**Product**
A portable, tethered underwater inspection vehicle with a scanning sonar and a gripper, flown from a boat or quay.

**Who needs it and why**
Rescue teams, harbour operators and survey firms want to look first and send divers later. We build to order. One customer works in lakes and the next at sea, and each repairs the vehicle far from us.

**Targets**
- Depth 300 m, IP 68 at 30 bar
- Mass in air 13 kg at most
- Packs ready to dive, sonar and gripper fitted, into a case 650 x 400 x 400 mm inside
- 1.5 m/s ahead; moves sideways, turns on the spot and holds depth
- Lifts 8 kg (weight in water) under power
- Gripper opens to 75 mm and holds 8 kg while the tether hauls the vehicle up
- 4 h of inspection between charges
- Live HD picture that can be aimed at the gripper's work; at least 3,000 lm of light
- Sonar scans all round
- Trims level in fresh water and in the sea
- Stored at -10 to 60 °C

**Must mate with**
- The customer's tether: one twisted pair for data, no power, two-pole plug with an M14 x 1 locking sleeve
- The tether breaks at 2,000 N. The vehicle must survive that pull, astern or in line with its middle

**Service**
- Fuses and plugs reached on the quay with hand tools, without dismantling the frame

**Volume and cost**
- 50 a year
- Cost to make: EUR 7,000 at most
- Tooling: EUR 20,000 at most in all

**Our means**
A small job shop with welding, machining, sheet work, routing and a pressure pot. Regular suppliers do castings, forgings, mouldings, composites, printed parts, rubber, springs, coatings and circuit boards.

## Design

**What the brief asks in numbers**

- 300 m is 3 MPa on every dry space.
- 8 kg in water is 78.5 N.
- With a drag coefficient of 1 on the whole front below the sonar's head, 1.5 m/s costs ½ x 1000 x (0.344 x 0.257) x 1.5² = 99 N.
- A tether pull in line with the vehicle's middle puts 1,160 of its 2,000 N across the side of the frame.
- The tether brings no power, so the battery rides along.

**1. Moving sideways without turning: six fixed thrusters**

Four level thrusters at 45° give surge, sway and yaw. Two upright ones give heave and roll. Two level and one upright would be lighter but cannot move sideways. Eight would also control pitch, at the price of two more motors and controllers on a tight mass.

Ahead, the four give 4 x 67 x cos 45° = 190 N. The upright pair gives 2 x 48 = 96 N against 78.5 N. Two sling slots in the bottom panel put the load in line with that pair. The 67 and 48 N are estimates to be tested.

The propeller needs about 0.48 N m at 3,800 rpm and the motor is rated 0.49 N m. At 250 rpm/V that is 13 A, inside the 20 A fuse and 35 A controller.

**2. No shaft seals: the motors run wet**

A dry motor needs a seal at 30 bar, which also pushes a 5 mm shaft inward with 59 N. Six of those are six leaks. So the stators are coated, and the 316 shafts run in plastic bushes lubricated by water. Vents through the rotor hub let air out. The propeller is 80 mm in an 82 mm duct, and each duct screws onto a plate or deck with four M3.

**3. Two pressure tubes, heavy one low**

Electronics and battery end to end need tubes of 280 + 250 mm, longer than the frame. Stacked, they fit, and the battery's weight sits low. Bores are 100 and 80 mm.

The larger tube, with a 3.5 mm wall on a mean diameter of 102.5, buckles at 2E/(1-ν²) x (t/D)³ = 6 MPa, twice the need. At its 3 mm seal seats the hoop stress is 3 x 106 / (2 x 3) = 53 MPa, against a yield of 240.

Flanges with two O-rings close the ends. A nylon cord in a shared groove locks each one and pulls out by a loop, so this joint has no thread to seize with salt. Sea pressure pushes the ends inward. The cord only holds against the relief valve's 0.8 bar.

**4. A frame that weighs almost nothing in water**

Side plates, decks and bottom panel are 12 mm HDPE. Aluminium of 4 mm has nearly the same mass per area (10.8 against 11.4 kg/m²), but weighs 6.8 kg/m² in water and would need more foam. HDPE also routes without tooling.

**5. Taking 2,000 N in soft plastic**

An acetal bush spreads the shackle's pull. Even if the 12 mm plate took it all, that is 2,000 / (17 x 12) = 10 MPa against a yield of about 25.

The sideways part goes through a 6 mm aluminium backing plate to two M5 x 50 screws in barrel nuts, 24 mm inside the stern deck. By lever alone the nearer screw takes 1,160 x 133 / 90 = 1,700 N. Prying may raise this to about 2,600 N, or about 16 MPa under a nut 16 x 12 mm, less the screw's hole. Melted-in inserts, used at the other joints, would hold by their knurls alone.

**6. Lift that survives 30 bar**

A sealed hollow shell 2.7 mm thick would see over 1,000 MPa in a flat of 100 mm. So the yellow ASA skin floods, and a PVC foam core that crushes at 50 bar carries the lift.

The bottom panel has twelve ballast seats, four of them filled to balance the sonar. Sea water adds about 15 x 0.025 = 0.37 kg of lift, which four more steel plates take up.

**7. Seeing the work**

The jaws' tips meet on the centreline, about 45° below the camera's level. A micro servo at the dome's centre tilts the camera ±60°. It is rated 0.06 N m, and the camera asks under 0.01.

The two lamps give 2,000 lm each through domed windows, because a flat one would narrow the light to 49° each way.

The sonar stands on a post at the port bow, its beam some 70 mm above the float. A dry head would put about 33 MPa into its polyurethane boot, which is little over 3 mm thick at the beam. The head is therefore full of oil, and a piston keeps the oil at the sea's pressure. A stepper of 0.03 N m peak turns the transducer directly, and the transducer's leads pass a slip ring, so the scan is endless.

**8. A gripper that holds without power**

A gear motor of 0.44 N m turns an M6 bronze screw, which locks itself. At a friction of 0.15 it pulls the rod with 700 N. The bearing is rated 1,400 N static.

At its least lever, 10.5 mm, each jaw gets 350 x 10.5 / 35 = 105 N at its middle and 59 N at the tip. At a friction of 0.4 that holds 84 N and 47 N. The rod passes two O-rings in an acetal gland. The stroke is 8 mm, and the jaws open 88 mm at the tips.

**9. Power and cables**

- Pack: 21.6 V x 13.5 Ah = 292 Wh. Everything at full power draws 77 A, behind a 100 A fuse.
- Two 10 mm² cores join the housings in a loop at the stern. Each outside cable enters through an M10 fitting. The upper cap has fifteen fittings and the lower one five.
- With the stern ties opened, the electronics slide 160 mm astern. The fuses need 146 mm.
- A 40 mm bay behind the pack stores one turn of each lead, so the pack is unplugged at the tube's mouth.
- A sealed switch on the battery cap stops every drive.

**Making, at 50 a year**

- HDPE plates and saddles: routed, with edge holes drilled in a jig.
- Housings, caps, sonar and gripper bodies: turned 6061, anodised. Steps and grooves are coaxial, and cross holes are few.
- Ducts: 300 a year earn a mould, in polycarbonate with draft.
- Propellers: two hands would need two more moulds out of the EUR 20,000 for tooling, so they are sintered PA12, as are motor bases, nose cones and clamps.
- Float skin: formed over one tool, with 3° of draft.
- Straps, ballast, tray and backing plate: laser cut, bent where needed.
- Bought: motors, controllers, computer, modem, camera, dome, penetrators, pack, servo, bearing and slip ring.

**Assembly**

1. Build the thrusters, lamps, gripper and sonar on the bench. Fill the sonar with oil under vacuum.
2. Fit ballast, saddles, battery tube and gripper to the bottom panel.
3. Add the port plate, both pairs of decks with their saddles, then the starboard plate.
4. Strap in the electronics tube, wire the caps behind the stern, close up and test under vacuum.
5. Tie the cables, lower the float and screw it from below, lock the sonar on its post, and trim in water.

**Check against the brief**

- Depth 300 m, IP 68: met by calculation for the tubes; the drilled end caps have still to be worked out, and the whole vehicle is to be tested in the pot.
- Mass 13 kg: missed. It displaces about 15 litres, so it weighs about 14.9 kg when trimmed. Deep-rated foam and metal housings are the price of 300 m. Trimming at 13 kg would take 1.9 litres off the pack, housings and float, so the buyer is asked: may it weigh 15.5 kg? With the four extra plates for the sea it comes to about 15.3 kg.
- Case: met, about 575 x 363 x 341 mm in 650 x 400 x 400, over the jaws, cables and tether shackle.
- 1.5 m/s: missed as a level run. Thrust at rest is 190 N against 99; its loss at speed, the sonar head's 7 N and the tether's drag must yet be reckoned in. The level thrusters also sit an estimated 30 mm below the middle of the drag, which the float and the sonar raise. That is 3.0 N m against at most 4 N m of righting moment, so the bow would rise nearly 50°. At 1 m/s it rises about 20°. The four level ducts must sit on wedges of about 10°, to be settled in a trial, with room made at the gripper's clamp, which the starboard bow duct would all but touch, so that going ahead the bow pair also pushes down and the stern pair up: at 99 / (4 x cos 45°) = 35 N each, 2 x 35 x sin 10° x 0.263 = 3.2 N m. Full sideways thrust then rolls the vehicle with 4 x 67 x (sin 10° x 0.099 + cos 45° x 0.03) = 10.3 N m, and the upright pair counters at most 2 x 48 x 0.11 = 10.6 N m, so the controller then limits sideways thrust to 70 %, which leaves 2 x (48 - 0.7 x 10.3 / 0.22) = 30 N for holding depth. With 8 kg in the sling the limit must be 15 %, which leaves 2 x (48 - 0.15 x 10.3 / 0.22) = 82 N against 78.5.
- Sideways and turning: met by the layout. Holding depth: met by the layout at low speed; to be tested at higher speed, where the raised bow drives the vehicle upward.
- Lift 8 kg: to be tested, also on a low battery; the estimate is 96 against 78.5 N.
- Gripper opening: met, 88 mm against 75.
- Gripper holding 8 kg: to be tested from mid-jaw inward, where the sum gives 84 against 78.5 N; missed at the tips, about 4.8 kg. On that margin the load could slip and fall on a diver, so the jaws must clip a snap hook onto or round it, on a strap from the sling slots that bears the full 8 kg and stays clear of the propellers. The strap needs about 270 mm to reach the jaws, and all six propellers lie within about 200 mm of the slots, the level ones nearest. How its slack is kept from them, and how the jaws hold the hook with its gate free to open, has to be worked out and tried in water. Whatever takes no hook must not be hauled up above divers. Without the tether's help, 0.6 kg in the jaws already tips the vehicle about 20°.
- 4 h: met only at an average of 73 W, of which lamps, computer, modem, sonar and camera can take 30 + 5 + 2.5 + 5 + 1 = 43.5 W; whether the rest drives the thrusters is to be tested. Full power empties the pack in about 10 minutes.
- Picture and light: tilt met, 60° against 45°; light met, 4,000 lm against 3,000; HD over the customer's pair to be tested.
- All-round sonar: met, the 15° fan passes 72 - 455 x tan 7.5° = 12 mm above the float's far corner.
- Trim: to be set in water with the ballast; the estimate is about 2° off level in fresh water. For the sea, the four extra plates go on the two free starboard seats at the bow and the two outer port seats at the stern, whose common middle is the middle of the frame.
- Storage: the sonar's oil swells about 3.4 ml to 60 °C and the piston allows 5.5 ml; the rest is to be tested.
- Tether 2,000 N: to be tested. The backing plate is near its limit: at the nearer screw it bends at 1,160 x 43 / (46 x 6² / 6) = 181 MPa, against a yield of 240.
- Tether plug: two poles and M14 x 1 met; key and contacts have to be matched to the customer's plug.
- Service: met, the fuses need 146 of the 160 mm of slide, the pack draws to its tube's mouth, and hand tools do it with the frame whole.
- Cost and tooling: not costed; suppliers' prices are needed before release. Routed sheet, turned parts, sintered plastics, one injection mould, one forming tool and a simple mould for the sonar's cast boot serve them.
- There are no anodes, so the anodised aluminium depends on a rinse after each dive. For the sea this stays open: anodes must be added, unless a salt-water trial beside the stainless screws shows no need.

Neither the wedges nor the hook and its strap are in the model below yet. I hold its release for both, for the suppliers' prices and for the buyer's word on the mass.

design.py (build123d, millimetres) builds the pieces and their assembly, and ends with product, the parts list, where each made piece names the folder of its shop programs. Its other words: bodies: what moves as one, the first standing still; joins: how the copies of a body hold; joints: a tree, each at 0 in the pose drawn; stops: copies that meet at the end of a range; loops: pins that close a linkage; couples: gears, screws, belts and cables; cables: drawn only; order: each copy with the way it comes from, and how far; show: about six seconds of the product at work; yearly: how many are made in a year; spec: the ratings, loads, sizes and flows of such a product; drives: what moves each axis; tools: tool points with their payload; balances: it walks, flies, swims or balances. Part 1 of 5:

FILE: design.py
"""Six-thruster inspection ROV with scanning sonar and gripper. The bow is +x, port is +y."""

import functools
import math

from build123d import *


# ---------------------------------------------------------------- standard holes and parts
CLEAR = {2: 2.4, 2.5: 2.9, 3: 3.4, 4: 4.5, 5: 5.5, 6: 6.6}  # ISO 273 medium
PITCH = {2: 0.4, 2.5: 0.45, 3: 0.5, 4: 0.7, 5: 0.8, 6: 1, 8: 1.25, 10: 1.5}
INSERT_L = {3: 5, 4: 6, 5: 8}  # heat-set inserts, in holes 1 over the thread
CAP_HEAD = {2: 3.8, 2.5: 4.5, 3: 5.5, 4: 7, 5: 8.5}  # ISO 4762
BUTTON_HEAD = {2.5: 4.7, 3: 5.7, 4: 7.6, 5: 9.5, 6: 10.5}  # ISO 7380
KEY = {2: 1.5, 2.5: 1.5, 3: 2, 4: 2.5, 5: 3, 6: 4}  # hexagon sockets
SUNK_HEAD = 11.2  # ISO 10642 M5
TAPPING = {2.9: (5.5, 2.4), 2.2: (4.2, 1.8)}  # pan head: diameter, height
PILOT = {2.9: 2.3, 2.2: 1.8}
NUT_M4, WASHER_M6 = (7, 3.2), (6.4, 18, 1.6)
PIN_PRESS, PLASTIC_PRESS = 0.02, 0.1  # the hole for a pressed pin is this much under size, in metal and in plastic
GLAND = {1.5: (1.2, 2.1), 2: (1.5, 2.9), 2.5: (2.1, 3.3)}  # O-ring cord: depth and width of its groove
ENTRY_THREAD, ENTRY_HOLE, ENTRY_BORE = 10, 10.2, 6.8  # M10 x 1.5 cable penetrators
ENTRY_HEAD_D, ENTRY_HEAD_L, ENTRY_STEM, ENTRY_NUT_T = 17, 18, 18, 5
ENTRY_FLATS, BIG_FLATS = 14, 17  # a slotted socket spanner, 20 across, goes on any head or nut with its neighbours in place
BIG_HEAD_D, BIG_HEAD_L, SONAR_STEM, LAMP_STEM = 20, 23, 7, 10
POWER_LEAD, POWER_CORE, JACKET_DEPTH = 8, 5.6, 14  # single-core 10 mm2, whose polyurethane jacket ends in the penetrator's seal
E_CLIP = {3.2: (7, 0.6), 4: (9, 0.7)}  # DIN 6799: outside and thickness, by its groove
ENTRY_RING = (11, 1.5)
# the tether's and the charger's sockets carry their locking sleeves on a neck, M14 x 1, above all other heads; levels from the cap's face
NECK_D, NECK_PITCH, NECK_TOP, NECK_BORE, NECK_DEPTH = 14, 1, 31, 10, 12
SLEEVE_D, SLEEVE_Z, SLEEVE_LIP, SLEEVE_FLUTES = 20, (21, 35), 2, 10
DUMMY_COLLAR, DUMMY_END, DUMMY_TOP = 12.8, 11, 41
KNOB_SPINDLE, KNOB_PLAY, KNOB_HUB, KNOB_WING = (6, 8), 0.08, (13, 6), (24, 6, 18)  # the switch's knob stands above the heads likewise

# ---------------------------------------------------------------- frame
SHEET = 12
HALF_WIDTH = 172
INNER = HALF_WIDTH - SHEET
PLATE_H = 256
PLATE_EDGE_R = 2
MID_X = 19  # the upright thrusters, and the middle of the frame
# corners as (x, z, radius)
PLATE_OUTLINE = [(-171, 0, 50), (220, 0, 32), (239, 55, 18), (195, 120, 26), (207, 154, 18), (234, 160, 14), (234, 212, 20), (183, PLATE_H, 26),
                 (106, PLATE_H, 50), (60, 219, 70), (-22, 219, 70), (-73, PLATE_H, 60), (-188, PLATE_H, 55), (-230, 222, 40), (-230, 34, 28)]
MAIN_WINDOW = [(-176, 160, 8), (134, 160, 45), (186, 72, 20), (186, 31, 22), (-103, 31, 18)]
STERN_WINDOW = [(-197, 54, 18), (-127, 25, 7), (-197, 150, 14)]
HANDLE_Z, HANDLE_H, HANDLE_R = 228, 24, 10
HANDLES = [(-124, 92), (152, 64)]  # middle, length
TETHER_X, TETHER_Z, TETHER_D = -204, (204, 178, 152), 17
TIE_SLOT = (197, 151, 16, 4, 75)  # x, z, length, width, slope
BOTTOM_Z = 11
BOTTOM_TOP = BOTTOM_Z + SHEET
RAIL_Z = BOTTOM_Z + SHEET / 2
RAIL_TOP = MAIN_WINDOW[-1][1]
TIE_X, TIE_HOLE = 66, 5
RAIL_HOLES = (-145, -28, MID_X, TIE_X, 183)
SPARE_HOLES, SPARE_D = [(MID_X - 65, 190), (MID_X + 65, 190), (184, 201)], 3
BOTTOM_SCREWS = (MID_X - 112, MID_X + 112)
DECK_Z = 168
DECK_TOP = DECK_Z + SHEET
DECK_MID = DECK_Z + SHEET / 2
DECK_IN = 59
DECK_CORNER = 18
STERN_DECK, BOW_DECK = (-197, -34), (72, 228)
STERN_SCREWS, BOW_SCREWS = (-161, -71), (111, 191)
EDGE_HOLE_D, EDGE_HOLE_DEPTH = 6, 12  # for M5 inserts
BARREL_D, BARREL_IN, BARREL_SLOT, BARREL_HOLE_DEPTH = 16, 24, 1.5, 35  # barrel nuts, this far in from the stern deck's edge, take the tether's pull
BOTTOM_ENDS, BOTTOM_GAP = (MID_X - 153, MID_X + 153), (MID_X - 72, MID_X + 72)
BOTTOM_SPINE, BOTTOM_GAP_R, BOTTOM_CORNER = 55, 36, 6
SLING_SLOT, SLING_Y = (30, 6), 30  # for a webbing strap: what is lifted under power hangs in line with the upright thrusters
BALLAST = (36, 46, 8)
BALLAST_CORNER, BALLAST_SINK, BALLAST_PLAY, BALLAST_HOLE = 6, 1, 0.4, 9  # each seat is a shallow pocket with an insert
BALLAST_SEATS = [(x, side * y) for side in (-1, 1) for x, y in ((-114, 83), (-114, 133), (-74, 83), (-74, 133), (112, 133), (152, 133))]
BALLAST_XY = BALLAST_SEATS[:4]  # to starboard, against the sonar: within 2 degrees of level and 0.6 N light in fresh water; the sea takes four plates more

# ---------------------------------------------------------------- pressure housings
HULL_Z, HULL_BORE, HULL_TUBE = 185, 100, (-126, 154)
BATTERY_Z, BATTERY_BORE, BATTERY_TUBE = 73, 80, (-130, 120)
TUBE_WALL, SEAT_CUT, SEAT_L = 3, 0.5, 24  # at the seal seats, which are bored into the drawn tube; the larger tube buckles at 62 bar
COLLAR_T, COLLAR_OVER, SPIGOT_L, SPIGOT_WALL, SPIGOT_PLAY = 8, 7, 22, 8, 0.08
FLANGE_L = COLLAR_T + SPIGOT_L
CAP_SCREWS, CAP_SCREW_OVER = 6, 3
RADIAL_CORD, RADIAL_AT, RADIAL_UNDER = 2.5, (13.8, 18.6), 5  # from the tube's end; the rings' bore is this much under the tube's
MOUTH_OVER, MOUTH_RAMP = 1.2, (9.5, 11.5)
FACE_CORD, FACE_UNDER = 2, 10  # the face ring's bore is this much under the tube's
LOCK_CORD, LOCK_AT, LOCK_W, LOCK_OVER, LOCK_WINDOW = 2.5, 6.5, 2.8, 0.4, 17  # the cord's middle is LOCK_OVER wider than the bore
LOCK_BEND, LOCK_EXIT, LOCK_LOOP = 8, (81, 55), 22  # the cord leaves at an angle, turns through another, and ends in a loop for the finger
HULL_TURN, BATTERY_TURN = 150, 120  # both tubes' notches look to port and down, where a hand reaches the cords with the float on
PRY_D, PRY_DEPTH, PRY_ANGLES = 10, 2, (30, 150, 210, 330)  # for a screwdriver between collar and tube
KEY_D, KEY_L, KEY_AT, KEY_HOLE, KEY_NOTCH = 3, 8, 2.5, 6, 3.2
HULL_CAP_T, BATTERY_CAP_T = 10, 8
# the entries as (to port, up), evenly spaced on their circles
ENTRY_OUTER, ENTRY_INNER, BATTERY_ENTRY_R = 33, 13.5, 23
polar = lambda r, angle: (r * math.cos(math.radians(angle)), r * math.sin(math.radians(angle)))
spaced = lambda r, start, *names: {name: polar(r, start + 360 / len(names) * k) for k, name in enumerate(names)}
ENTRIES = {**spaced(ENTRY_OUTER, 90, "depth", "vent", "starboard lamp", "starboard stern", "starboard upright", "minus", "plus", "port upright", "port stern", "port lamp", "tether"),
           **spaced(ENTRY_INNER, 45, "sonar", "gripper", "starboard bow", "port bow")}
BATTERY_ENTRIES = spaced(BATTERY_ENTRY_R, 90, "vent", "charge", "minus", "plus", "switch")
POLES = ("minus", "plus")
DOME_R, DOME_WALL, DOME_RIM_D, DOME_RIM_T = 47, 5, 100, 5
DOME_RING_T = 10
HULL_FRONT, HULL_REAR = HULL_TUBE[1] + COLLAR_T, HULL_TUBE[0] - COLLAR_T
DOME_X = HULL_FRONT + DOME_RING_T
PACK_D, PACK_L = 77.5, 152  # two tiers of nine cells of 21700 behind an insulated head with the board and terminals
PAD_BORE, PAD_T = 56, 10
SPACER_L, SPACER_D, SPACER_WALL, SPACER_LIP = 40, 78, 1.6, (64, 2)  # keeps a bay free behind the pack for the leads' spare length
LEAD_COIL_AT, LEAD_COIL_R, THIN_COIL_R = 29, 19.5, 16  # each lead lies there in one turn, which pays out 120 or 100 mm
FUSE_STRIP, FUSE_BODY, FUSE_PITCH, FUSE_AT, FUSE_POST = (41, 12, 0.8), (16, 12, 8), 30, 9, (10, 4, 10)  # MIDI; the posts as diameter, height and depth of thread
PLUG, PLUG_NOSE, PLUG_GRIP, PLUG_AT, PLUG_POLES = (34, 14, 14), (31, 11, 10), 0.04, -14, 14
PACK_PLUG, PACK_PLUG_NOSE, PACK_PLUGS = (10, 6, 8), (8, 4, 6), {"charge": (-19, -2), "switch": (19, -2)}
PULL_TAB, PULL_TAB_AT = (20, 1, 55), -25  # draws the pack to the tube's mouth
LINER_T, LINER_SQUEEZE = 3, 0.6
SADDLE_T, STRAP_W, STRAP_T, STRAP_BEND, STRAP_DROP = 15, 16, 1.5, 2, HULL_Z - DECK_TOP
UPPER_SADDLE_X, UPPER_BOLT = (MID_X - 67, MID_X + 67), 70
DECK_BOLT, DECK_DOWELS, DECK_DOWEL, UPPER_SADDLE_HALF = 88, (79, 97), (4, 16), 103  # each deck is pinned and screwed to its saddle
LOWER_SADDLE_X, LOWER_BOLT = (-85, 47), 59
BOLT_EDGE, SADDLE_CHEEK, UPPER_KEEL, LOWER_KEEL, LOWER_FOOT_BOLT = 9, 20, (30, 121), 48, 36

# ---------------------------------------------------------------- tray, boards and camera
TRAY_T, TRAY_HALF, TRAY_TOP, TRAY_BEND = 2, 47.6, HULL_Z - 9, 2
TRAY_X = (HULL_REAR + FLANGE_L, 126)
TRAY_SCREW_Y, TRAY_TAP, EAR_W, EAR_TOP, EAR_RELIEF = 44.5, 9, 8, HULL_Z + 5, 6
TRAY_SLOTS, TRAY_SLOT, EDGING_T = (-54, 42), (72, 6), 0.8  # ways for the leads
STANDOFF_D, STANDOFF_L = 4.2, 8
BOARD_Z = TRAY_TOP - TRAY_T + STANDOFF_L
BOARD_T = 1.6
# middle, size and hole pitch of each board
CONTROL_X, CONTROL, CONTROL_HOLES = -6, (82, 76), (73, 67)
COMPUTER_X, COMPUTER, COMPUTER_HOLES = 81, (65, 56), (58, 49)  # Raspberry Pi hole pattern
MODEM_X, MODEM, MODEM_HOLES = -78, (38, 62), (31, 55)
# the control board's sockets, from its middle
SOCKETS = {**{f"thruster {k + 1}": (-36, 9 * k - 22.5) for k in range(6)}, "starboard lamp": (-27, -25), "gripper": (-27, -13), "depth": (-27, 0), "sonar": (-27, 13), "port lamp": (-27, 25),
           "supply": (35.5, -23), "computer": (36, -10), "servo": (36, 2), "leak": (36, 11), "debug": (36, 22), "modem": (-14, 33), "compass": (0, 33), "current": (14, 33)}
ESC_X, ESC, ESC_PITCH = -76, (32, 11.5, 17), 12.5
BLOCK_X, BLOCK, BLOCK_HOLES, BLOCK_TERMINAL = 2, (44, 74, 15), 56, (14, 33, 14)
BLOCK_PLUG, BLOCK_PLUG_NOSE, BLOCK_PLUG_Z = (29, 10, 14), (26, 8, 10), 151.6  # it passes under the motor controllers and through the flange
BLADE_FUSE, BLADE_PITCH, BLADE_X = (11, 3.8, 9), 6, 12  # mini blade fuses, as they stand out of the block
BULKHEAD_T, BULKHEAD_D, BULKHEAD_RIM = 4, 98, 9
FOOT_L, FOOT_T, FOOT_SCREW = 14, 7, (119, 36)
SERVO_L, SERVO_W, SERVO_AXIS = 22.8, 12.2, 6.1  # micro servo, 13 g
SERVO_EARS, SERVO_EAR_T, SERVO_HOLES = 32.3, 2.5, 27.8
SERVO_UP, SERVO_DOWN, SERVO_BOSS, SERVO_BOSS_H, SPLINE_D, SPLINE_H = 6.8, 15.9, 11.6, 4, 4.8, 3
SERVO_MID = SERVO_AXIS - SERVO_L / 2
SERVO_Y = 1
HOLDER_T, HOLDER_H, HOLDER_NOSE = 7, 20, 12.5
PIVOT_WALL, PIVOT_D, PIVOT_L, PRINT_PLAY = (-27, -23), 4, 3, 0.3
CRADLE_BACK, CRADLE_W, CRADLE_ARM_R = (14, 19), 34, 6
CRADLE_DRIVEN, CRADLE_IDLE = (12.3, 17.8), (-22.5, -18.5)
HORN_Y, HORN_HUB, HORN_ARM = (12.1, 15.6), 7, (12, 4.5, 1.5)  # the servo's horn; its arm as reach, width, thickness
CAMERA_BOARD, CAMERA_HOLES, LENS_D, LENS_L = 32, 28, 14, 18
TILT = 60
LEAK_PROBE = (7, 14, 4)
COMPASS_X, COMPASS, COMPASS_HOLES, SHELF_Z, SHELF_W = 115, (20, 27), 21, (218, 223), 42  # high in the bow, far from the heavy currents

# ---------------------------------------------------------------- float
FLOAT_TOP, FLOAT_HALF, FLOAT_ENDS = 257, INNER - 0.5, (-199, 230)
FLOAT_DRAFT = 3
SKIN, SKIN_GAP = 2.7, 0.5  # the rim stands clear of the decks
LOBE_IN, SHOULDER_R, LOBE_R, END_EDGE_R = 58.5, 46, 22, 15
BOW_KNEE, BOW_CREST, BOW_R = 222, 176, 24  # the sloping ends: where they leave the wall, where they pass over the top
STERN_KNEE, STERN_CREST, STERN_R = 228, -153, 34
CREST_Z = FLOAT_TOP + 8
BRIDGE, BRIDGE_R, BRIDGE_BLEND = (-136, 164), 6, 7
NOTCH_R, NOTCH_MOUTH, NOTCH_EDGE_R = 50.5, 29, 5
ARCH_R = HULL_BORE / 2 + COLLAR_OVER + 1
CORE_TOP = FLOAT_TOP - SKIN - 0.1
# the core fills the skin in four storeys, each as its top, its stern and bow ends, and its lobes' inner edge
CORE_STOREYS = [(216, -193, 223, 64), (229, -186, 212, 66), (242, -172, 196, 68), (CORE_TOP, -157, 180, 84)]
CORE_HALF, CORE_SHOULDER, CORE_GAP, CORE_CORNER, CORE_RECESS = 154, 43, 1.5, 14, (-125, 153)
CORE_POST_HOLE = 28  # the way for the sonar's post
CORE_SCREWS = [(MID_X + along * 65, side * 139) for along in (-1, 1) for side in (-1, 1)]  # over the bottom panel's gaps, through which a straight driver reaches them
CORE_INSERT_D, CORE_INSERT_L, CORE_POCKET_D, CORE_SLOT_W, CORE_POCKET_DEPTH = 12, 20, 28, 32, 5
CHANNEL_R, CHANNEL_BALL = HULL_BORE / 2 + TUBE_WALL + 2, 20  # it widens to ARCH_R over the straps

# ---------------------------------------------------------------- thrusters: z runs from nose to tail, from the middle of the pad, which faces +x
PAD_R, PAD_DIAMOND, PAD_BOSS, PAD_RIB = 50, 19, 8, 2.4
UPRIGHT_Y, UPRIGHT_Z = INNER - PAD_R, 200
LEVEL_X, LEVEL_Y, LEVEL_Z, LEVEL_TOE = (-118, 145), 99, DECK_Z - PAD_R, 45
DUCT_BORE, DUCT_FRONT, DUCT_BACK, DUCT_R, DUCT_TAIL_R = 82, -28, 18, 48.5, 45
DUCT_WALL, DUCT_FLARE, DUCT_DRAFT = 4.3, 13, 0.6
HUB_D, SHELL = 41, 2.5
TAIL = (2, 42)
VANE_T, VANE_END = (3.2, 2.2), 15
ARM_T, ARM_ANGLE = 5, 45
ARM_FOOT_IN, ARM_FOOT_R, ARM_FOOT_W, ARM_FOOT_Z, ARM_SCREW_Z, ARM_SCREW_SEAT = 39, 44.35, 9, (-26.5, -17.5), -22, 47.6
ARM_SCREW_HOLE, ARM_POCKET_R, ARM_POCKET_W = 3.2, 44.5, 9.5
BASE_Z, WEB_Z = (-46.5, -33.5), (-40, -37)
BEARING_TUBE_D, BEARING_TUBE_END, STATOR_SEAT_D = 11.7, -8.6, 15  # the stator is bonded on it over a mandrel that centres it on the reamed seats
BUSH_D, BUSH_L, BUSH_FLANGE, BUSH_T = 7, 5, 11, 1
NOSE_TIP, NOSE_SCREW_Y, NOSE_SEAT, NOSE_BOSS, NOSE_WELL = -77, 14.5, -51.5, 8, 6
LEAD_R, LEAD_D, LEAD_Z = 12.5, 6, -50
STATOR_D, STATOR_BORE, STATOR_Z, STACK_Z, TEETH = 28, 12, (-34, -10), (-32, -12), 9
RING_D, RING_BORE, RING_Z, MAGNET_BORE, MAGNETS = 36, 33, (-32.5, -4), 29, 12
ROTOR_HUB_Z, PROP_SCREW_R = (-7.5, -2.5), 9
VENT_D, VENT_R, VENT_ANGLES, TAIL_VENT = 4, 7.5, (60, 120, 240, 300), 2  # air leaves the rotor beside the bush, and the tail cone by its tip; water flushes the magnet gap
SHAFT_D, SHAFT_RUN, SHAFT_PRESS, SHAFT_END, SHAFT_FLAT, SHAFT_FLAT_L = 5, 4.92, 5.03, -54, 0.5, 4
SHAFT_CLIP, SHAFT_TOP = 4, -0.5
COLLAR_D, COLLAR_L, COLLAR_PLAY = 10, 6, 0.3
COLLAR_Z = BASE_Z[0] - BUSH_T - COLLAR_PLAY - COLLAR_L
PROP_D, PROP_PITCH, BLADES, BLADE_Z = DUCT_BORE - 2, 76, 3, -9.6  # about 67 N for 0.48 N m at 3800 rpm
BLADE_ROWS = [(12, 25, 3), (26, 33, 2.4), (41, 37, 1.6)]  # radius, chord, thickness

# ---------------------------------------------------------------- lamps: z runs forward from the body's rear
LAMP_X, LAMP_Y, LAMP_Z = 181, 135, 45
LAMP_D, LAMP_L, LAMP_HEAD_D, LAMP_HEAD_L = 32, 50, 38, 8
LAMP_REAR, DRIVER_BORE, LED_BORE, LED_DEPTH, LED_DRIVER = 11, 12, 16, BOARD_T, (10, 5, 20)  # the LED lies flush with the face
WINDOW_T, WINDOW_R = 3, 11.5
BEZEL_T, BEZEL_BORE, LAMP_PCD, LAMP_HOLE_DEPTH = 2, 25, 31.5, 6.6
LAMP_RING = (23, 1.5)
LAMP_CLAMP_X, LAMP_CLAMP_W, LAMP_SCREW_PITCH, LAMP_SCREW_Z = 208, 30, 18, 48
LAMP_SINK = (9, 2.5)
CLAMP_WALL, CLAMP_PLAY, CLAMP_SLIT, CLAMP_LUG = 4, 0.2, 2.5, (12, 7)

# ---------------------------------------------------------------- sonar: z as in the vehicle
SONAR_X, SONAR_Y = 158, 123
SONAR_D, SONAR_BASE, SONAR_FLOOR, SONAR_BORE = 63, 232, 246, 47
SONAR_HOLE = SONAR_D + 1
BAND_D, BAND_Z = 67, (300, 308)
SONAR_CAP_D, SONAR_CAP_TOP_D, SONAR_TOP, SONAR_CAP_R = 75, 70, 341, 6
BOOT_WALL, CAP_RING_D, CAP_RING_GLUE = 2.5, 66, 0.1  # the cap is a thin boot of polyurethane, in which sound runs nearly as in water, bonded over a threaded ring
SONAR_CEILING = SONAR_TOP - BOOT_WALL
SONAR_SEAL_D, SONAR_SEAL_L, SONAR_THREAD, SONAR_PITCH, SONAR_SPIGOT, SONAR_RELIEF = 56, 5.5, 52, 1, 12.5, 2  # M52 x 1
SONAR_RING, SONAR_HOLLOW, SONAR_WEB, SONAR_PLAY = (53, 2), 43, 5, 0.08
# the bulkhead is pushed into the body without turning; three set screws, which fit one way only, key it
PLUG_STEP, PLUG_SEAL_D, PLUG_END, PLUG_RING, PLUG_RING_Z = 293, 50, 286, (47, 2), 289.5
SONAR_KEYS, SONAR_KEY_Z, SONAR_KEY_L, SONAR_KEY_SINK = (0, 90, 180), 296.5, 5, 2
FILL_Z, FILL_FLAT, FILL_D, FILL_SEAL = 268, 30.5, 12, (6.7, 11, 1)  # the oil's fill screw, whose tip stops the piston
PORT_Z, PORT_FLAT, PORT_D = 270, 29.5, BIG_HEAD_D + 1
POST_D, POST_WAIST, POST_END, POST_TAP = 26, 16, 6, 14
POST_SPIGOT, POST_SPIGOT_L, POST_PLAY, POST_DIMPLE = 16, 13, 0.06, (5, 2)
POST_DOWELS, POST_DOWEL, POST_DOWEL_IN = (-9, 9), (3, 12), 5  # with the dimple they fix the sonar's heading
LOCK_SCREW_Z, LOCK_SCREW_L, LOCK_SCREW_WELL = 237.5, 10, 18  # its key passes through the port handle
PISTON_BORE, PISTON_PLAY, PISTON_L, PISTON_TRAVEL, PISTON_RING, BREATHER = 45, 0.5, 10, 3.5, (42, 2), (-18, 3)  # lets the oil swell by 5.5 ml, and runs free when wet at 70 C
PISTON_Z = SONAR_FLOOR + PISTON_TRAVEL
STEPPER, STEPPER_L, STEPPER_HOLES, STEPPER_PILOT, STEPPER_SHAFT, STEPPER_TOP = 28, 20, 23, 22, 5, 325  # NEMA 11
ENCODER_D, ENCODER_L, SONAR_BOARD_D, SONAR_BOARD_PARTS = 24, 7, 40, (22, 26, 4.4)
SONAR_BOARD_Z = BAND_Z[0] - STEPPER_L - ENCODER_L
SLIP_Z, WIRE_HOLE = (303, 315), (17.5, 4)
CARRIER_Z, CARRIER_HUB, CARRIER_D, CARRIER_T, CARRIER_SCREW_Z = (317, 325.7), 13, 30, 1.5, 322.2
TRANSDUCER = (8, 36, 7)

# ---------------------------------------------------------------- gripper: z runs forward from its rear, x to port, y up
GRIP_AT, GRIP_TOE = (50, -104, 46), 22
GRIP_D, GRIP_BORE, GRIP_SEAT, GRIP_PLAY = 36, 24, 27, 0.06
GRIP_TUBE, GRIP_SPIGOT, GRIP_PCD, GRIP_HOLE_DEPTH = (6, 176), 9, 31.5, 9.5
GRIP_REAR_ANGLES, GRIP_FRONT_ANGLES = (45, 135, 225, 315), (65, 115, 245, 295)
GRIP_RING, GRIP_RING_AT = (24, 2), 4.5
MOUNT_Z, MOUNT_BORE, MOUNT_WEB, MOUNT_SINK = (129, 147), 10, 5, 5
GEAR_D, GEAR_L, MOTOR_L, GEAR_BOSS, GEAR_PCD, GEAR_SHAFT, GEAR_SHAFT_L = 22, 18, 47, (12, 2), 17, 4, 12
DOWEL_D, DOWEL_L, DOWEL_R = 2, 8, 11
BEARING = (6, 17, 9)  # 30/6
BEARING_LANDS = (9.2, 9.7)
SCREW_HUB_D, SCREW_Z, SCREW_D, SCREW_SET_Z, SHIM_T, NUT_T = 9, (132, 176), 6, 137, 0.5, 3
SCREW_SOCKET = MOUNT_Z[0] + GEAR_SHAFT_L + 1
ROD_D, ROD_PLAY, ROD_BACK, ROD_TAP, ROD_COLLAR, ROD_BORE = 10, 0.1, 161, 21, (12, 2), 10.5  # the jaws' tips end the closing stroke, with the rod still clear of the bearing's nut
# the rod slides in a plastic gland, whose front ring wipes it; it touches no aluminium
ROD_GLAND_D, ROD_GLAND_Z, ROD_GLAND_PRESS, ROD_RING, ROD_RINGS_AT, ROD_GLAND_RING, ROD_GLAND_RING_AT = 16, (180, 204), 0.05, (9.5, 1.5), (190, 200), (13.5, 1.5), 184.5
ROD_LEAD_IN = (0.6, 2)
TONGUE_T, TONGUE_Z, ROD_PIN = 4, (206, 219.5), 5
NOSE_FLANGE, NOSE_END, NOSE_FLATS, FORK_FLOOR, FORK_GAP = 5, 225, 22, 206, 14.4
JAW_X, JAW_Z, JAW_T, JAW_PIN, JAW_BOSS, JAW_LEVER_T, JAW_LEVER_R = 10.5, 218, 14, 4, 4.5, 4.8, 4.8
JAW_PLAY, STROKE = 0.05, 8
NUT_ROOM = (14, ROD_BACK + ROD_COLLAR[1] + STROKE)  # its end stops the rod's collar when the jaws are open
JAW_PIN_HEAD, JAW_PIN_L, JAW_CLIP = (6, 1), 24, 3.2
JAW_SWING = 2 * math.degrees(math.atan(STROKE / 2 / JAW_X))
# the finger, from its pivot, as (to port, forward, radius)
JAW_FINGER = [(-JAW_BOSS, -JAW_BOSS, JAW_BOSS - 0.1), (JAW_BOSS, -JAW_BOSS, JAW_BOSS - 0.1), (JAW_BOSS, 3, 10), (12.5, 23, 30), (8, 47, 30), (-5, 62, 4), (-JAW_X, 62, 1), (-JAW_X, 30), (-JAW_BOSS, 20)]
JAW_HOLLOW, JAW_HOLLOW_R, JAW_PAD_T, JAW_PAD_ANGLES, JAW_PAD_RIBS = (-26, 30), 30, 2, (-38, 52), 4  # the tips hook past the middle of a 60 mm pipe
GRIP_CLAMP_Z, GRIP_CLAMP_W, GRIP_CLAMP_SCREWS = 76, 40, (32, 24)

# ---------------------------------------------------------------- tether anchor and ties
ANCHOR_FLANGE, ANCHOR_PRESS, ANCHOR_BORE = (22, 2), 0.1, 7
# a backing plate outside the port plate leads a sideways pull from the eye to the stern deck's two screws
BACKING_T, BACKING_EYE = 6, TETHER_D + 0.4
BACKING_OUTLINE = [(-221, 221, 16), (-221, 187, 16), (-194, 187, 5), (-190, 162, 8), (-59, 162, 11), (-59, 185, 11), (-140, 214, 30), (-180, 214, 20), (-195, 221, 16)]
SHACKLE_D, SHACKLE_EYE, SHACKLE_GAP, SHACKLE_LEG, SHACKLE_HANG = 6, 12, 22, 42, 57
TIE_W, TIE_T, LEAD_THIN = 2.5, 1, 3.5
# the ties that hold the cables up under the decks, stern then bow: x, inner hole, outer hole, outer edge and underside of the bundle
DECK_TIES, DECK_TIE_HOLE = ((-135, 138.3, 153, INNER - TIE_T, 153.3), (125, 145.3, 152.7, 152.2, 160.3)), 3.5
HANDLE_TIES, SONAR_LEAD = (-159, -89), 5  # the sonar's cable lies along the inside of the port stern handle
CABLE_CLIPS = [(-84, -81), (-126, -72)]  # they hold the gripper's cable down under the starboard stern thruster
CLIP_W, CLIP_T, CLIP_SLIT, CLIP_SCREW, CLIP_END = 8, 1.2, 0.1, 7, 11
# releasable ties, which are opened to draw a housing's end astern: round the starboard stern post, and through each plate's two lower tether holes
WIDE_TIE_W, POST_TIES = 4.8, (75, 91)
POST_LANES = {"plus": -220.5, "minus": -212, "gripper": -205.5}  # where each cable climbs the post
# the gripper's cable is tied to the battery's on their way to the post; each lies there as (forward, up, diameter)
LOOM_AT, LOOM_WAY, LOOM_PLACES = (-206.5, -90, 47.7), (-1, -12, -1), [(-8.4, -0.9, POWER_LEAD), (0, 0, POWER_LEAD), (6, -0.4, LEAD_THIN)]
BUNDLE_D, BUNDLE_AT, BUNDLE_REACH = 15.4, (TETHER_X, 148, 160), 24  # the cables that loop out at each quarter; they pass their tie aslant
BUNDLE_PLACES = {"bow": (3.1, 2, LEAD_D), "stern": (-3.1, 2, LEAD_D), "upright": (0, -3.4, LEAD_D), "lamp": (5, -2.7, LEAD_THIN), "gripper": (-5, -2.7, LEAD_THIN)}  # out and up from its middle, diameter

UP = (Align.CENTER, Align.CENTER, Align.MIN)
DOWN = (Align.CENTER, Align.CENTER, Align.MAX)
CUT = Mode.SUBTRACT


# ================================================================ sketches and features
def outline(corners, plane=Plane.XY, soften=fillet):
    """A face through corners (u, v) or (u, v, size), each rounded or chamfered by its size."""
    with BuildSketch(mode=Mode.PRIVATE) as sketch:
        Polygon(*[corner[:2] for corner in corners], align=None)
        for corner in corners:
            if corner[2:] and corner[2]:
                soften(sketch.vertices().sort_by_distance((*corner[:2], 0))[0], corner[2])
    face = sketch.face()
    return plane * (face if face.normal_at().Z > 0 else -face)


def section(corners, soften=chamfer):
    """The half section of a round piece through (radius, z, chamfer)."""
    return outline(corners, Plane.XZ, soften)


def ring_section(inside, outside, z, width):
    """The section of a groove or ring between two diameters, with its middle at z."""
    return section([(inside / 2, z - width / 2), (outside / 2, z - width / 2), (outside / 2, z + width / 2), (inside / 2, z + width / 2)])


def face_groove(ring, z):
    """The groove for an O-ring (bore, cord) in a face at z."""
    depth, width = GLAND[ring[1]]
    return ring_section(sum(ring) - width, sum(ring) + width, z, 2 * depth)


def piston_groove(bore, cord, z):
    """The groove for an O-ring on a spigot that enters that bore."""
    depth, width = GLAND[cord]
    return ring_section(bore - 2 * depth, bore + 1, z, width)


def ogive(radius, base, tip):
    """The half section of a streamlined cone with a blunt tip."""
    way = math.copysign(1, tip - base)
    with BuildSketch(mode=Mode.PRIVATE) as sketch:
        with BuildLine():
            Bezier((radius, base), (0.98 * radius, base + 0.5 * (tip - base)), (0.3 * radius, tip), (0, tip))
            Polyline((0, tip), (0, base), (radius, base))
        make_face()
    return Plane.XZ * (sketch.face() if way > 0 else -sketch.face())


def hexagon(flats):
    with BuildSketch(mode=Mode.PRIVATE) as sketch:
        RegularPolygon(flats / 2, 6, major_radius=False)
    return sketch.face()


def facing(at, way):
    """A place whose z points that way."""
    return Location(Plane(origin=at, z_dir=way))


def diamond(turn=0):
    return [polar(PAD_DIAMOND / 2, turn + 90 * k) for k in range(4)]


def grid(pitch_x, pitch_y, x=0):
    return [(x + i * pitch_x / 2, j * pitch_y / 2) for i in (-1, 1) for j in (-1, 1)]


# ================================================================ frame
def side_plate_holes():
    """Diameter: places."""
    return {CLEAR[5]: [(x, DECK_MID) for x in STERN_SCREWS + BOW_SCREWS] + [(x, RAIL_Z) for x in BOTTOM_SCREWS],
            CLEAR[3]: [(MID_X + x, UPRIGHT_Z + z) for x, z in diamond()],
            CLEAR[4]: [(LAMP_CLAMP_X + side * LAMP_SCREW_PITCH / 2, LAMP_SCREW_Z) for side in (-1, 1)],
            TIE_HOLE: [(x, RAIL_Z) for x in RAIL_HOLES], SPARE_D: SPARE_HOLES}


def side_plate_sketch():
    with BuildSketch(mode=Mode.PRIVATE) as sketch:
        add(outline(PLATE_OUTLINE))
        add([outline(MAIN_WINDOW), outline(STERN_WINDOW)], mode=CUT)
        for x, length in HANDLES:
            with Locations((x, HANDLE_Z)):
                RectangleRounded(length, HANDLE_H, HANDLE_R, mode=CUT)
    return sketch.face()


def make_side_plate():
    with BuildPart() as plate:
        extrude(side_plate_sketch(), SHEET)
        fillet(plate.edges().filter_by(Plane.XY), PLATE_EDGE_R)
        with BuildSketch(), Locations(TIE_SLOT[:2]):
            SlotOverall(*TIE_SLOT[2:])
        extrude(amount=SHEET, mode=CUT)
        for d, places in {**side_plate_holes(), TETHER_D: [(TETHER_X, z) for z in TETHER_Z]}.items():
            with Locations(*places):
                Cylinder(d / 2, SHEET, align=UP, mode=CUT)
        with Locations(*[(x, y, z) for x, y in side_plate_holes()[CLEAR[4]] for z in (0, SHEET)]):  # from both faces, so that one plate serves both sides
            Cylinder(LAMP_SINK[0] / 2, 2 * LAMP_SINK[1], mode=CUT)
    return plate.part


def deck_holes(bow):
    """Diameter: places, on the port deck; the starboard one is the same piece turned over."""
    saddle_x = UPPER_SADDLE_X[bow]
    holes = {CLEAR[3]: [(LEVEL_X[bow] + x, LEVEL_Y + y) for x, y in diamond(LEVEL_TOE)], CLEAR[5]: [(saddle_x, UPPER_BOLT), (saddle_x, DECK_BOLT), CORE_SCREWS[1 + 2 * bow]],
             DECK_DOWEL[0]: [(saddle_x, y) for y in DECK_DOWELS], DECK_TIE_HOLE: [(DECK_TIES[bow][0], y) for y in DECK_TIES[bow][1:3]]}
    if bow:
        return {**holes, CLEAR[6]: [(SONAR_X, SONAR_Y)], POST_DOWEL[0] + 0.1: [(SONAR_X + x, SONAR_Y) for x in POST_DOWELS]}
    return {**holes, BARREL_D: [(x, INNER - BARREL_IN) for x in STERN_SCREWS]}


def deck_sketch(bow):
    inner, outer = BOW_DECK if bow else STERN_DECK[::-1]
    return outline([(inner, DECK_IN, BOTTOM_CORNER), (outer, DECK_IN, DECK_CORNER), (outer, INNER, DECK_CORNER), (inner, INNER, BOTTOM_CORNER)])


def deck_edge_holes(bow):
    return [((x, INNER, SHEET / 2), (0, 1, 0)) for x in (BOW_SCREWS if bow else STERN_SCREWS)]


def deck(bow):
    with BuildPart() as panel:
        extrude(deck_sketch(bow), SHEET)
        for d, places in deck_holes(bow).items():
            with Locations(*places):
                Cylinder(d / 2, SHEET, align=UP, mode=CUT)
        with Locations(*[facing(*hole) for hole in deck_edge_holes(bow)]):
            Cylinder(EDGE_HOLE_D / 2, EDGE_HOLE_DEPTH if bow else BARREL_HOLE_DEPTH, align=DOWN, mode=CUT)
    return panel.part


def make_bow_deck():
    return deck(True)


def make_stern_deck():
    return deck(False)


def bottom_sketch():
    half = [(BOTTOM_ENDS[0], INNER, BOTTOM_CORNER), (BOTTOM_GAP[0], INNER, BOTTOM_CORNER), (BOTTOM_GAP[0], BOTTOM_SPINE, BOTTOM_GAP_R),
            (BOTTOM_GAP[1], BOTTOM_SPINE, BOTTOM_GAP_R), (BOTTOM_GAP[1], INNER, BOTTOM_CORNER), (BOTTOM_ENDS[1], INNER, BOTTOM_CORNER)]
    return outline(half + [(x, -y, r) for x, y, r in half[::-1]])


def bottom_holes():
    clamp = [(GRIPPER * Pos(x, 0, z + GRIP_CLAMP_Z)).position for x, z in grid(*GRIP_CLAMP_SCREWS)]
    return {CLEAR[4]: [(p.X, p.Y) for p in clamp], CLEAR[5]: [(x, side * LOWER_FOOT_BOLT) for x in LOWER_SADDLE_X for side in (-1, 1)]}


def clip_places():
    """On the bottom panel; the cable runs along y, and the screw stands outboard."""
    run = Vector(CABLE_CLIPS[1]) - Vector(CABLE_CLIPS[0])
    return [Location(Plane((*spot, SHEET), (-run.Y, run.X, 0), (0, 0, 1))) for spot in CABLE_CLIPS]


def clip_screws():
    return [place * Pos(CLIP_SCREW, 0) for place in clip_places()]


def sling_slots():
    with BuildSketch(mode=Mode.PRIVATE) as sketch, Locations((MID_X, -SLING_Y), (MID_X, SLING_Y)):
        SlotOverall(*SLING_SLOT)
    return sketch.faces()


def ballast_seats():
    with BuildSketch(mode=Mode.PRIVATE) as sketch, Locations(*BALLAST_SEATS):
        RectangleRounded(BALLAST[0] + BALLAST_PLAY, BALLAST[1] + BALLAST_PLAY, BALLAST_CORNER)
    return sketch.faces()


def bottom_edge_holes():
    return [((x, side * INNER, SHEET / 2), (0, side, 0)) for x in BOTTOM_SCREWS for side in (-1, 1)]


def make_bottom_panel():
    with BuildPart() as panel:
        extrude(bottom_sketch(), SHEET)
        for d, places in bottom_holes().items():
            with Locations(*places):
                Cylinder(d / 2, SHEET, align=UP, mode=CUT)
        with Locations(*clip_screws()):
            Cylinder(PILOT[2.9] / 2, SHEET, align=DOWN, mode=CUT)
        extrude(sling_slots(), SHEET, mode=CUT)
        extrude(ballast_seats(), BALLAST_SINK, mode=CUT)
        with Locations(*BALLAST_SEATS):
            Cylinder(EDGE_HOLE_D / 2, BALLAST_SINK + BALLAST_HOLE, align=UP, mode=CUT)
        with Locations(*[facing(*hole) for hole in bottom_edge_holes()]):
            Cylinder(EDGE_HOLE_D / 2, EDGE_HOLE_DEPTH, align=DOWN, mode=CUT)
    return panel.part


def seat_radius(bore):
    return bore / 2 + TUBE_WALL + LINER_T - LINER_SQUEEZE


def saddle_sizes(upper):
    """Bore, bolt, top, keel's half width and keel's level, from the tube's axis."""
    if upper:
        return HULL_BORE, UPPER_BOLT, DECK_Z - HULL_Z, UPPER_KEEL[0], UPPER_KEEL[1] - HULL_Z
    return BATTERY_BORE, LOWER_BOLT, -STRAP_DROP, LOWER_KEEL, BOTTOM_TOP - BATTERY_Z


def saddle_sketch(upper):
    bore, bolt, top, keel, low = saddle_sizes(upper)
    end = UPPER_SADDLE_HALF if upper else bolt + BOLT_EDGE
    half = [(end, top, 1), (end, top - SADDLE_CHEEK, 6), (keel, low, 6)]
    with BuildSketch(mode=Mode.PRIVATE) as sketch:
        add(outline(half + [(-y, z, r) for y, z, r in half[::-1]]))
        Circle(seat_radius(bore), mode=CUT)
    return sketch.face()


def saddle_holes(upper):
    """The mouths of the insert holes, each with the way that it faces."""
    _, bolt, top, _, low = saddle_sizes(upper)
    others = (DECK_BOLT, top, 1) if upper else (LOWER_FOOT_BOLT, low, -1)
    return [((side * y, z, SADDLE_T / 2), (0, up, 0)) for y, z, up in ((bolt, top, 1), others) for side in (-1, 1)]


def saddle_dowels():
    return [facing((side * y, DECK_Z - HULL_Z, SADDLE_T / 2), (0, 1, 0)) for side in (-1, 1) for y in DECK_DOWELS]


def saddle(upper):
    with BuildPart() as block:
        extrude(saddle_sketch(upper), SADDLE_T)
        with Locations(*[facing(*hole) for hole in saddle_holes(upper)]):
            Cylinder(EDGE_HOLE_D / 2, EDGE_HOLE_DEPTH, align=DOWN, mode=CUT)
        if upper:
            with Locations(*saddle_dowels()):
                Cylinder((DECK_DOWEL[0] - PLASTIC_PRESS) / 2, DECK_DOWEL[1] / 2 + 1, align=DOWN, mode=CUT)
    return block.part


def make_upper_saddle():
    return saddle(True)


def make_lower_saddle():
    return saddle(False)


def strap(upper):
    bore, bolt = saddle_sizes(upper)[:2]
    r, end = seat_radius(bore), bolt + BOLT_EDGE
    leg = [(r, 0), (r, -STRAP_DROP, STRAP_BEND + STRAP_T), (end, -STRAP_DROP), (end, STRAP_T - STRAP_DROP), (r + STRAP_T, STRAP_T - STRAP_DROP, STRAP_BEND), (r + STRAP_T, 0)]
    with BuildPart() as band:
        with BuildSketch(Plane.XZ):
            Circle(r + STRAP_T)
            Circle(r, mode=CUT)
            split(bisect_by=Plane.ZX)
            add([outline(leg), outline([(-c[0], *c[1:]) for c in leg])])
        extrude(amount=STRAP_W / 2, both=True)
        with Locations((-bolt, 0, -STRAP_DROP), (bolt, 0, -STRAP_DROP)):
            Cylinder(CLEAR[5] / 2, STRAP_T, align=UP, mode=CUT)
    return band.part


def make_upper_strap():
    return strap(True)


def make_lower_strap():
    return strap(False)


def make_ballast_plate():
    with BuildPart() as plate:
        with BuildSketch():
            RectangleRounded(*BALLAST[:2], BALLAST_CORNER)
        extrude(amount=BALLAST[2])
        with Locations((0, 0, BALLAST[2])):
            CounterSinkHole(CLEAR[5] / 2, SUNK_HEAD / 2, counter_sink_angle=90)
    return plate.part


def anchor_bush_section():
    r, bore, end = (TETHER_D + ANCHOR_PRESS) / 2, ANCHOR_BORE / 2, SHEET + BACKING_T
    return section([(bore, -ANCHOR_FLANGE[1]), (ANCHOR_FLANGE[0] / 2, -ANCHOR_FLANGE[1], 0.3), (ANCHOR_FLANGE[0] / 2, 0), (r, 0), (r, end, 0.8), (bore, end)])


def make_anchor_bush():  # spreads the tether's pull in the plate; its flange lies inboard, where the shackle bears
    with BuildPart() as bush:
        revolve(anchor_bush_section(), Axis.Z)
    return bush.part


def make_backing_plate():
    with BuildPart() as plate:
        with BuildSketch():
            add(outline(BACKING_OUTLINE))
            with Locations((TETHER_X, TETHER_Z[0])):
                Circle(BACKING_EYE / 2, mode=CUT)
            with Locations(*[(x, DECK_MID) for x in STERN_SCREWS]):
                Circle(CLEAR[5] / 2, mode=CUT)
        extrude(amount=BACKING_T)
    return plate.part


def barrel_nut_section():
    r = (BARREL_D + PLASTIC_PRESS) / 2
    return section([(0, 0), (r, 0, 0.6), (r, SHEET, 0.6), (0, SHEET)])


def make_barrel_nut():
    with BuildPart() as nut:
        revolve(barrel_nut_section(), Axis.Z)
        with Locations(facing((0, 0, SHEET / 2), (1, 0, 0))):
            Cylinder(5 / 2, 2 * BARREL_D, mode=CUT)  # M5
        with Locations((0, 0, SHEET)):  # a screwdriver turns the thread into line
            Box(2 * BARREL_D, BARREL_SLOT, BARREL_SLOT, align=DOWN, mode=CUT)
    return nut.part


# ================================================================ float
def notch_sketch(grow):
    """Round the duct, and open toward the side plate at +y."""
    r, mouth = NOTCH_R + grow, NOTCH_MOUTH + 1.2 * grow
    angle = math.degrees(math.atan2(PAD_R, mouth) - math.acos(r / math.hypot(PAD_R, mouth)))
    touch = Vector(polar(r, angle))
    out = touch + Vector(polar(46, angle + 90))
    with BuildSketch(mode=Mode.PRIVATE) as sketch:
        with BuildLine():
            ThreePointArc((-touch.X, touch.Y), (0, -r), touch)
            Polyline(touch, out, (-out.X, out.Y), (-touch.X, touch.Y))
        make_face()
    return sketch.face()


@functools.cache
def float_body(inset=0, below=0):
    """Two rounded lobes and the bridge between them, less the two notches; inset gives the room inside the skin."""
    low, top = DECK_TOP - below, FLOAT_TOP - inset
    lean = lambda z: (z - DECK_TOP) * math.tan(math.radians(FLOAT_DRAFT)) + inset
    stern, bow = FLOAT_ENDS
    with BuildPart() as lobe:
        extrude(outline([(LOBE_IN + lean(low), low), (FLOAT_HALF - lean(low), low), (FLOAT_HALF - lean(top), top, SHOULDER_R - inset), (LOBE_IN + lean(top), top, LOBE_R - inset)], Plane.YZ), bow + 30, both=True)
        side_view = [(stern + lean(low), low), (bow - lean(low), low), (bow - lean(BOW_KNEE), BOW_KNEE - 0.45 * inset, BOW_R - inset), (BOW_CREST - 1.6 * inset, CREST_Z),
                     (STERN_CREST + 1.6 * inset, CREST_Z), (stern + lean(STERN_KNEE), STERN_KNEE - 0.45 * inset, STERN_R - inset)]
        extrude(outline(side_view, Plane.XZ), HALF_WIDTH, both=True, mode=Mode.INTERSECT)
        flanks = [face for face in lobe.faces() if face.bounding_box().size.X > BRIDGE[1] - BRIDGE[0] and face.center().Z > low + 1]
        fillet([edge for face in flanks for edge in face.edges() if edge.length < FLOAT_HALF], END_EDGE_R - inset)
    with BuildPart() as bridge:  # its port stern quarter, blended into the lobe's flank
        middle = Plane.YZ.offset(sum(BRIDGE) / 2)
        extrude(outline([(LOBE_IN + lean(low), low), (LEVEL_Y, low), (LEVEL_Y, top), (LOBE_IN + lean(top), top, LOBE_R - inset)], middle), BRIDGE[0] - 2 * BRIDGE_BLEND - middle.origin.X, dir=(1, 0, 0))
        extrude(outline([(BRIDGE[0] + lean(low), low), (middle.origin.X, low), (middle.origin.X, top), (BRIDGE[0] + lean(top), top, BRIDGE_R - inset)], Plane.XZ), LEVEL_Y, dir=(0, 1, 0))
        fillet([edge for edge in bridge.edges() if abs(edge.center().X - BRIDGE[0]) < 2 * BRIDGE_R and edge.center().Y > LOBE_IN and edge.bounding_box().size.Z > 1], BRIDGE_BLEND + inset)
        mirror(about=middle)
    with BuildPart() as body:
        add([lobe.part, bridge.part])
        mirror(about=Plane.XZ)
        for side, turn in ((1, 0), (-1, 180)):
            loft([Pos(MID_X, side * UPRIGHT_Y, z) * Rot(0, 0, turn) * notch_sketch(lean(z)) for z in (low - 1, FLOAT_TOP + 1)], mode=CUT)
            fillet([edge for edge in body.edges(Select.NEW) if edge.center().Z > low + 1], NOTCH_EDGE_R - inset)
    return body.part


def arch_sketch(radius):
    """The way for the electronics housing, open below."""
    with BuildSketch(Plane.YZ, mode=Mode.PRIVATE) as sketch, Locations((0, HULL_Z)):
        Circle(radius)
        Rectangle(2 * radius, HULL_Z - DECK_Z, align=(Align.CENTER, Align.MAX))
    return sketch.sketch

def make_float_skin():
    with BuildPart() as skin:
        add(float_body(0, -SKIN_GAP))
        add(float_body(SKIN, 10), mode=CUT)
        for x in BRIDGE:
            extrude(Pos(x, 0, 0) * arch_sketch(ARCH_R), 10, both=True, mode=CUT)
        with Locations((SONAR_X, SONAR_Y, DECK_TOP)):
            Cylinder(SONAR_HOLE / 2, FLOAT_TOP - DECK_TOP, align=UP, mode=CUT)
    return skin.part


def core_sketch(storey):
    """In plan: clear of the skin's walls and its notches."""
    _, stern, bow, inner = CORE_STOREYS[storey]
    (aft, fore), r = CORE_RECESS, CORE_CORNER
    port = [(aft, inner, r - 3), (stern, inner, r), (stern, CORE_HALF, r), (bow, CORE_HALF, r), (bow, inner, r - 3), (fore, inner, r - 3)]
    notch = notch_sketch((FLOAT_TOP - DECK_TOP) * math.tan(math.radians(FLOAT_DRAFT)) + SKIN + CORE_GAP)
    with BuildSketch(mode=Mode.PRIVATE) as sketch:
        add(outline(port + [(x, -y, r) for x, y, r in port[::-1]]))
        with Locations((MID_X, 0)), PolarLocations(UPRIGHT_Y, 2, 90):
            add(Rot(0, 0, -90) * notch, mode=CUT)
        fillet([corner for corner in sketch.vertices() if abs(corner.X - MID_X) < NOTCH_R and abs(corner.Y) > CORE_HALF - 1], NOTCH_EDGE_R - 1)
    return sketch.face()


def core_pockets():
    """Over the heads of the thrusters' screws and of the cable ties."""
    spots = [(x, LEVEL_Y) for x in LEVEL_X] + [(x, (inner + outer) / 2) for x, inner, outer, *_ in DECK_TIES]
    return [(x, side * y) for x, y in spots for side in (-1, 1)]


def core_slots():
    """Over the straps' feet and the decks' screws, and from the sonar's post to the pocket beside it."""
    with BuildSketch(mode=Mode.PRIVATE) as sketch:
        with Locations(*[(x, 0) for x in UPPER_SADDLE_X]):
            SlotCenterToCenter(2 * DECK_BOLT, CORE_SLOT_W, rotation=90)
        SlotArc(Edge.make_line((SONAR_X, SONAR_Y), (LEVEL_X[1], LEVEL_Y)), CORE_SLOT_W)
    return sketch.faces()


def make_float_core():
    with BuildPart() as core:
        for storey, (top, *_) in enumerate(CORE_STOREYS):
            extrude(Pos(0, 0, DECK_TOP) * core_sketch(storey), top - DECK_TOP)
        across = [(-CORE_HALF, DECK_Z), (CORE_HALF, DECK_Z), (CORE_HALF, CORE_TOP, CORE_SHOULDER), (-CORE_HALF, CORE_TOP, CORE_SHOULDER)]
        extrude(outline(across, Plane.YZ), FLOAT_ENDS[1], both=True, mode=Mode.INTERSECT)
        extrude(arch_sketch(CHANNEL_R), FLOAT_ENDS[1], both=True, mode=CUT)
        with BuildSketch(Plane.XY.offset(HULL_Z)), Locations(*[(x, ARCH_R - CHANNEL_BALL / 2) for x in UPPER_SADDLE_X]):
            SlotCenterToCenter(STRAP_W, CHANNEL_BALL)
        revolve(axis=Axis((0, 0, HULL_Z), (1, 0, 0)), revolution_arc=180, mode=CUT)
        with Locations((SONAR_X, SONAR_Y, SONAR_BASE - CORE_GAP)):
            Cylinder(SONAR_D / 2 + CORE_GAP, FLOAT_TOP - DECK_TOP, align=UP, mode=CUT)
            Cylinder(CORE_POST_HOLE / 2, FLOAT_TOP - DECK_TOP, align=DOWN, mode=CUT)
        with Locations(*[(x, y, DECK_TOP) for x, y in CORE_SCREWS]):
            Cylinder(CORE_INSERT_D / 2, CORE_INSERT_L, align=UP, mode=CUT)
        with BuildSketch(Plane.XY.offset(DECK_TOP)):
            add(core_slots())
            with Locations(*core_pockets()):
                Circle(CORE_POCKET_D / 2)
        extrude(amount=CORE_POCKET_DEPTH, mode=CUT)
    return core.part


# ================================================================ thruster
def arm_planes():
    """The planes of the base's four arms: u outward, v along the axis."""
    return [Plane.XZ.rotated((0, 0, ARM_ANGLE + 90 * k)) for k in range(4)]


def arm_screws(radius):
    return [facing((*polar(radius, ARM_ANGLE + 90 * k), ARM_SCREW_Z), (*polar(1, ARM_ANGLE + 90 * k), 0)) for k in range(4)]


def pad_screws(out=0):
    return [facing((PAD_R + out, y, z), (1, 0, 0)) for y, z in diamond()]


def duct_moulding():
    """The nozzle with its tail cone, as it leaves the mould: the inside parts at the cone's base, the outside at the front lip."""
    throat, hub, waist = DUCT_BORE / 2, HUB_D / 2, DUCT_FRONT + DUCT_FLARE
    outside = [(DUCT_R, DUCT_FRONT), (DUCT_R - 0.05, DUCT_FRONT + 3, 4), (throat + 0.2 + DUCT_WALL, waist + 1, 10), (DUCT_TAIL_R, DUCT_BACK, 1)]
    inside = [(DUCT_TAIL_R - 2.8, DUCT_BACK, 1), (throat, TAIL[0]), (throat + 0.2, waist, 10), (DUCT_R - 3.5, DUCT_FRONT, 2.5)]
    with BuildPart() as pad:
        with BuildSketch(Plane.YZ.offset(PAD_R)):
            with Locations(*diamond()):
                Circle(PAD_BOSS / 2)
            Rectangle(PAD_DIAMOND, PAD_RIB)
            Rectangle(PAD_RIB, PAD_DIAMOND)
        extrude(amount=throat + 1 - PAD_R, taper=-DUCT_DRAFT)
    with BuildPart() as duct:
        revolve(section(outside + inside, fillet), Axis.Z)
        with BuildPart():  # a land outside each pocket, for its screw
            with BuildSketch(Plane.XY.offset(DUCT_FRONT)), PolarLocations(DUCT_R - 3, 4, ARM_ANGLE):
                Rectangle(6, ARM_FOOT_W + 5)
            extrude(amount=DUCT_FLARE + 0.5, taper=DUCT_DRAFT)
            revolve(section([(0, DUCT_FRONT), (0, waist + 1), (throat + 2, waist + 1), (DUCT_R - 1.2, DUCT_FRONT)]), Axis.Z, mode=CUT)
        with BuildSketch(Plane.XY.offset(DUCT_FRONT)):
            Rectangle(*[2 * ARM_SCREW_SEAT + 0.1] * 2, rotation=ARM_ANGLE)
        extrude(amount=DUCT_BACK - DUCT_FRONT, taper=DUCT_DRAFT, mode=Mode.INTERSECT)
        with BuildSketch(Plane.XY.offset(ARM_FOOT_Z[1])), PolarLocations(ARM_POCKET_R - 4, 4, ARM_ANGLE):  # pockets for the arms' feet
            Rectangle(8, ARM_POCKET_W)
        extrude(amount=DUCT_FRONT - ARM_FOOT_Z[1], taper=-DUCT_DRAFT, mode=CUT)
        add(pad.part)
        revolve(ogive(hub, *TAIL), Axis.Z)
        root, tip = VANE_T[0] / 2, VANE_T[1] / 2
        vane = outline([(-root, TAIL[0]), (root, TAIL[0]), (tip, VANE_END, 1), (-tip, VANE_END, 1)], Plane.YZ.offset(hub - 4))
        with PolarLocations(0, 4):  # vanes that carry the tail cone
            add(extrude(vane, throat + 2.5 - hub + 4, dir=(1, 0, 0), mode=Mode.PRIVATE))
        revolve(ogive(hub - SHELL, TAIL[0], TAIL[1] - SHELL), Axis.Z, mode=CUT)
        with Locations(*pad_screws()):
            Cylinder(2, INSERT_L[3] + 0.5, align=DOWN, mode=CUT)
    return duct.part


def make_duct():
    with BuildPart() as duct:
        add(duct_moulding())
        with Locations(*arm_screws(ARM_SCREW_SEAT)):
            Cylinder(ARM_SCREW_HOLE / 2, 8, mode=CUT)
        with Locations((0, 0, TAIL[1])):
            Cylinder(TAIL_VENT / 2, 4 * SHELL, mode=CUT)
    return duct.part


def make_motor_base():
    hub, front, back = HUB_D / 2, *BASE_Z
    with BuildPart() as base:
        revolve(section([(BUSH_D / 2, front, 0.4), (STATOR_SEAT_D / 2, front), (STATOR_SEAT_D / 2, WEB_Z[0]), (hub - SHELL, WEB_Z[0]), (hub - SHELL, front), (hub, front), (hub, back),
                         (hub - SHELL, back), (hub - SHELL, WEB_Z[1]), (STATOR_SEAT_D / 2, WEB_Z[1]), (STATOR_SEAT_D / 2, STATOR_Z[0]), (BEARING_TUBE_D / 2, STATOR_Z[0]),
                         (BEARING_TUBE_D / 2, BEARING_TUBE_END, 0.5), (BUSH_D / 2, BEARING_TUBE_END, 0.4)]), Axis.Z)
        for plane in arm_planes():
            arm = extrude(outline([(hub - 1, front), (ARM_FOOT_IN + 1, ARM_FOOT_Z[0]), (ARM_FOOT_IN + 1, ARM_FOOT_Z[1] - 0.3), (hub - 1, back - 1)], plane), ARM_T / 2, both=True, mode=Mode.PRIVATE)
            add(arm.fillet(ARM_T / 2 - 0.5, arm.edges().sort_by(SortBy.LENGTH)[-4:]))
            extrude(outline([(ARM_FOOT_IN, ARM_FOOT_Z[0]), (ARM_FOOT_R, ARM_FOOT_Z[0]), (ARM_FOOT_R, ARM_FOOT_Z[1], 0.5), (ARM_FOOT_IN, ARM_FOOT_Z[1])], plane, chamfer), ARM_FOOT_W / 2, both=True)
        with Locations(*arm_screws(ARM_FOOT_R)):
            Cylinder(PILOT[2.9] / 2, 7.2, align=DOWN, mode=CUT)
        with Locations((0, NOSE_SCREW_Y, front), (0, -NOSE_SCREW_Y, front)):
            Cylinder(NOSE_BOSS / 2, WEB_Z[1] - front, align=UP)
            Cylinder(PILOT[2.9] / 2, WEB_Z[1] - front, align=UP, mode=CUT)
        with Locations((LEAD_R, 0, front), (-LEAD_R, 0, front)):  # the stator's lead, and a way for water
            Cylinder(LEAD_D / 2 + 0.6, back - front, align=UP, mode=CUT)
    return base.part
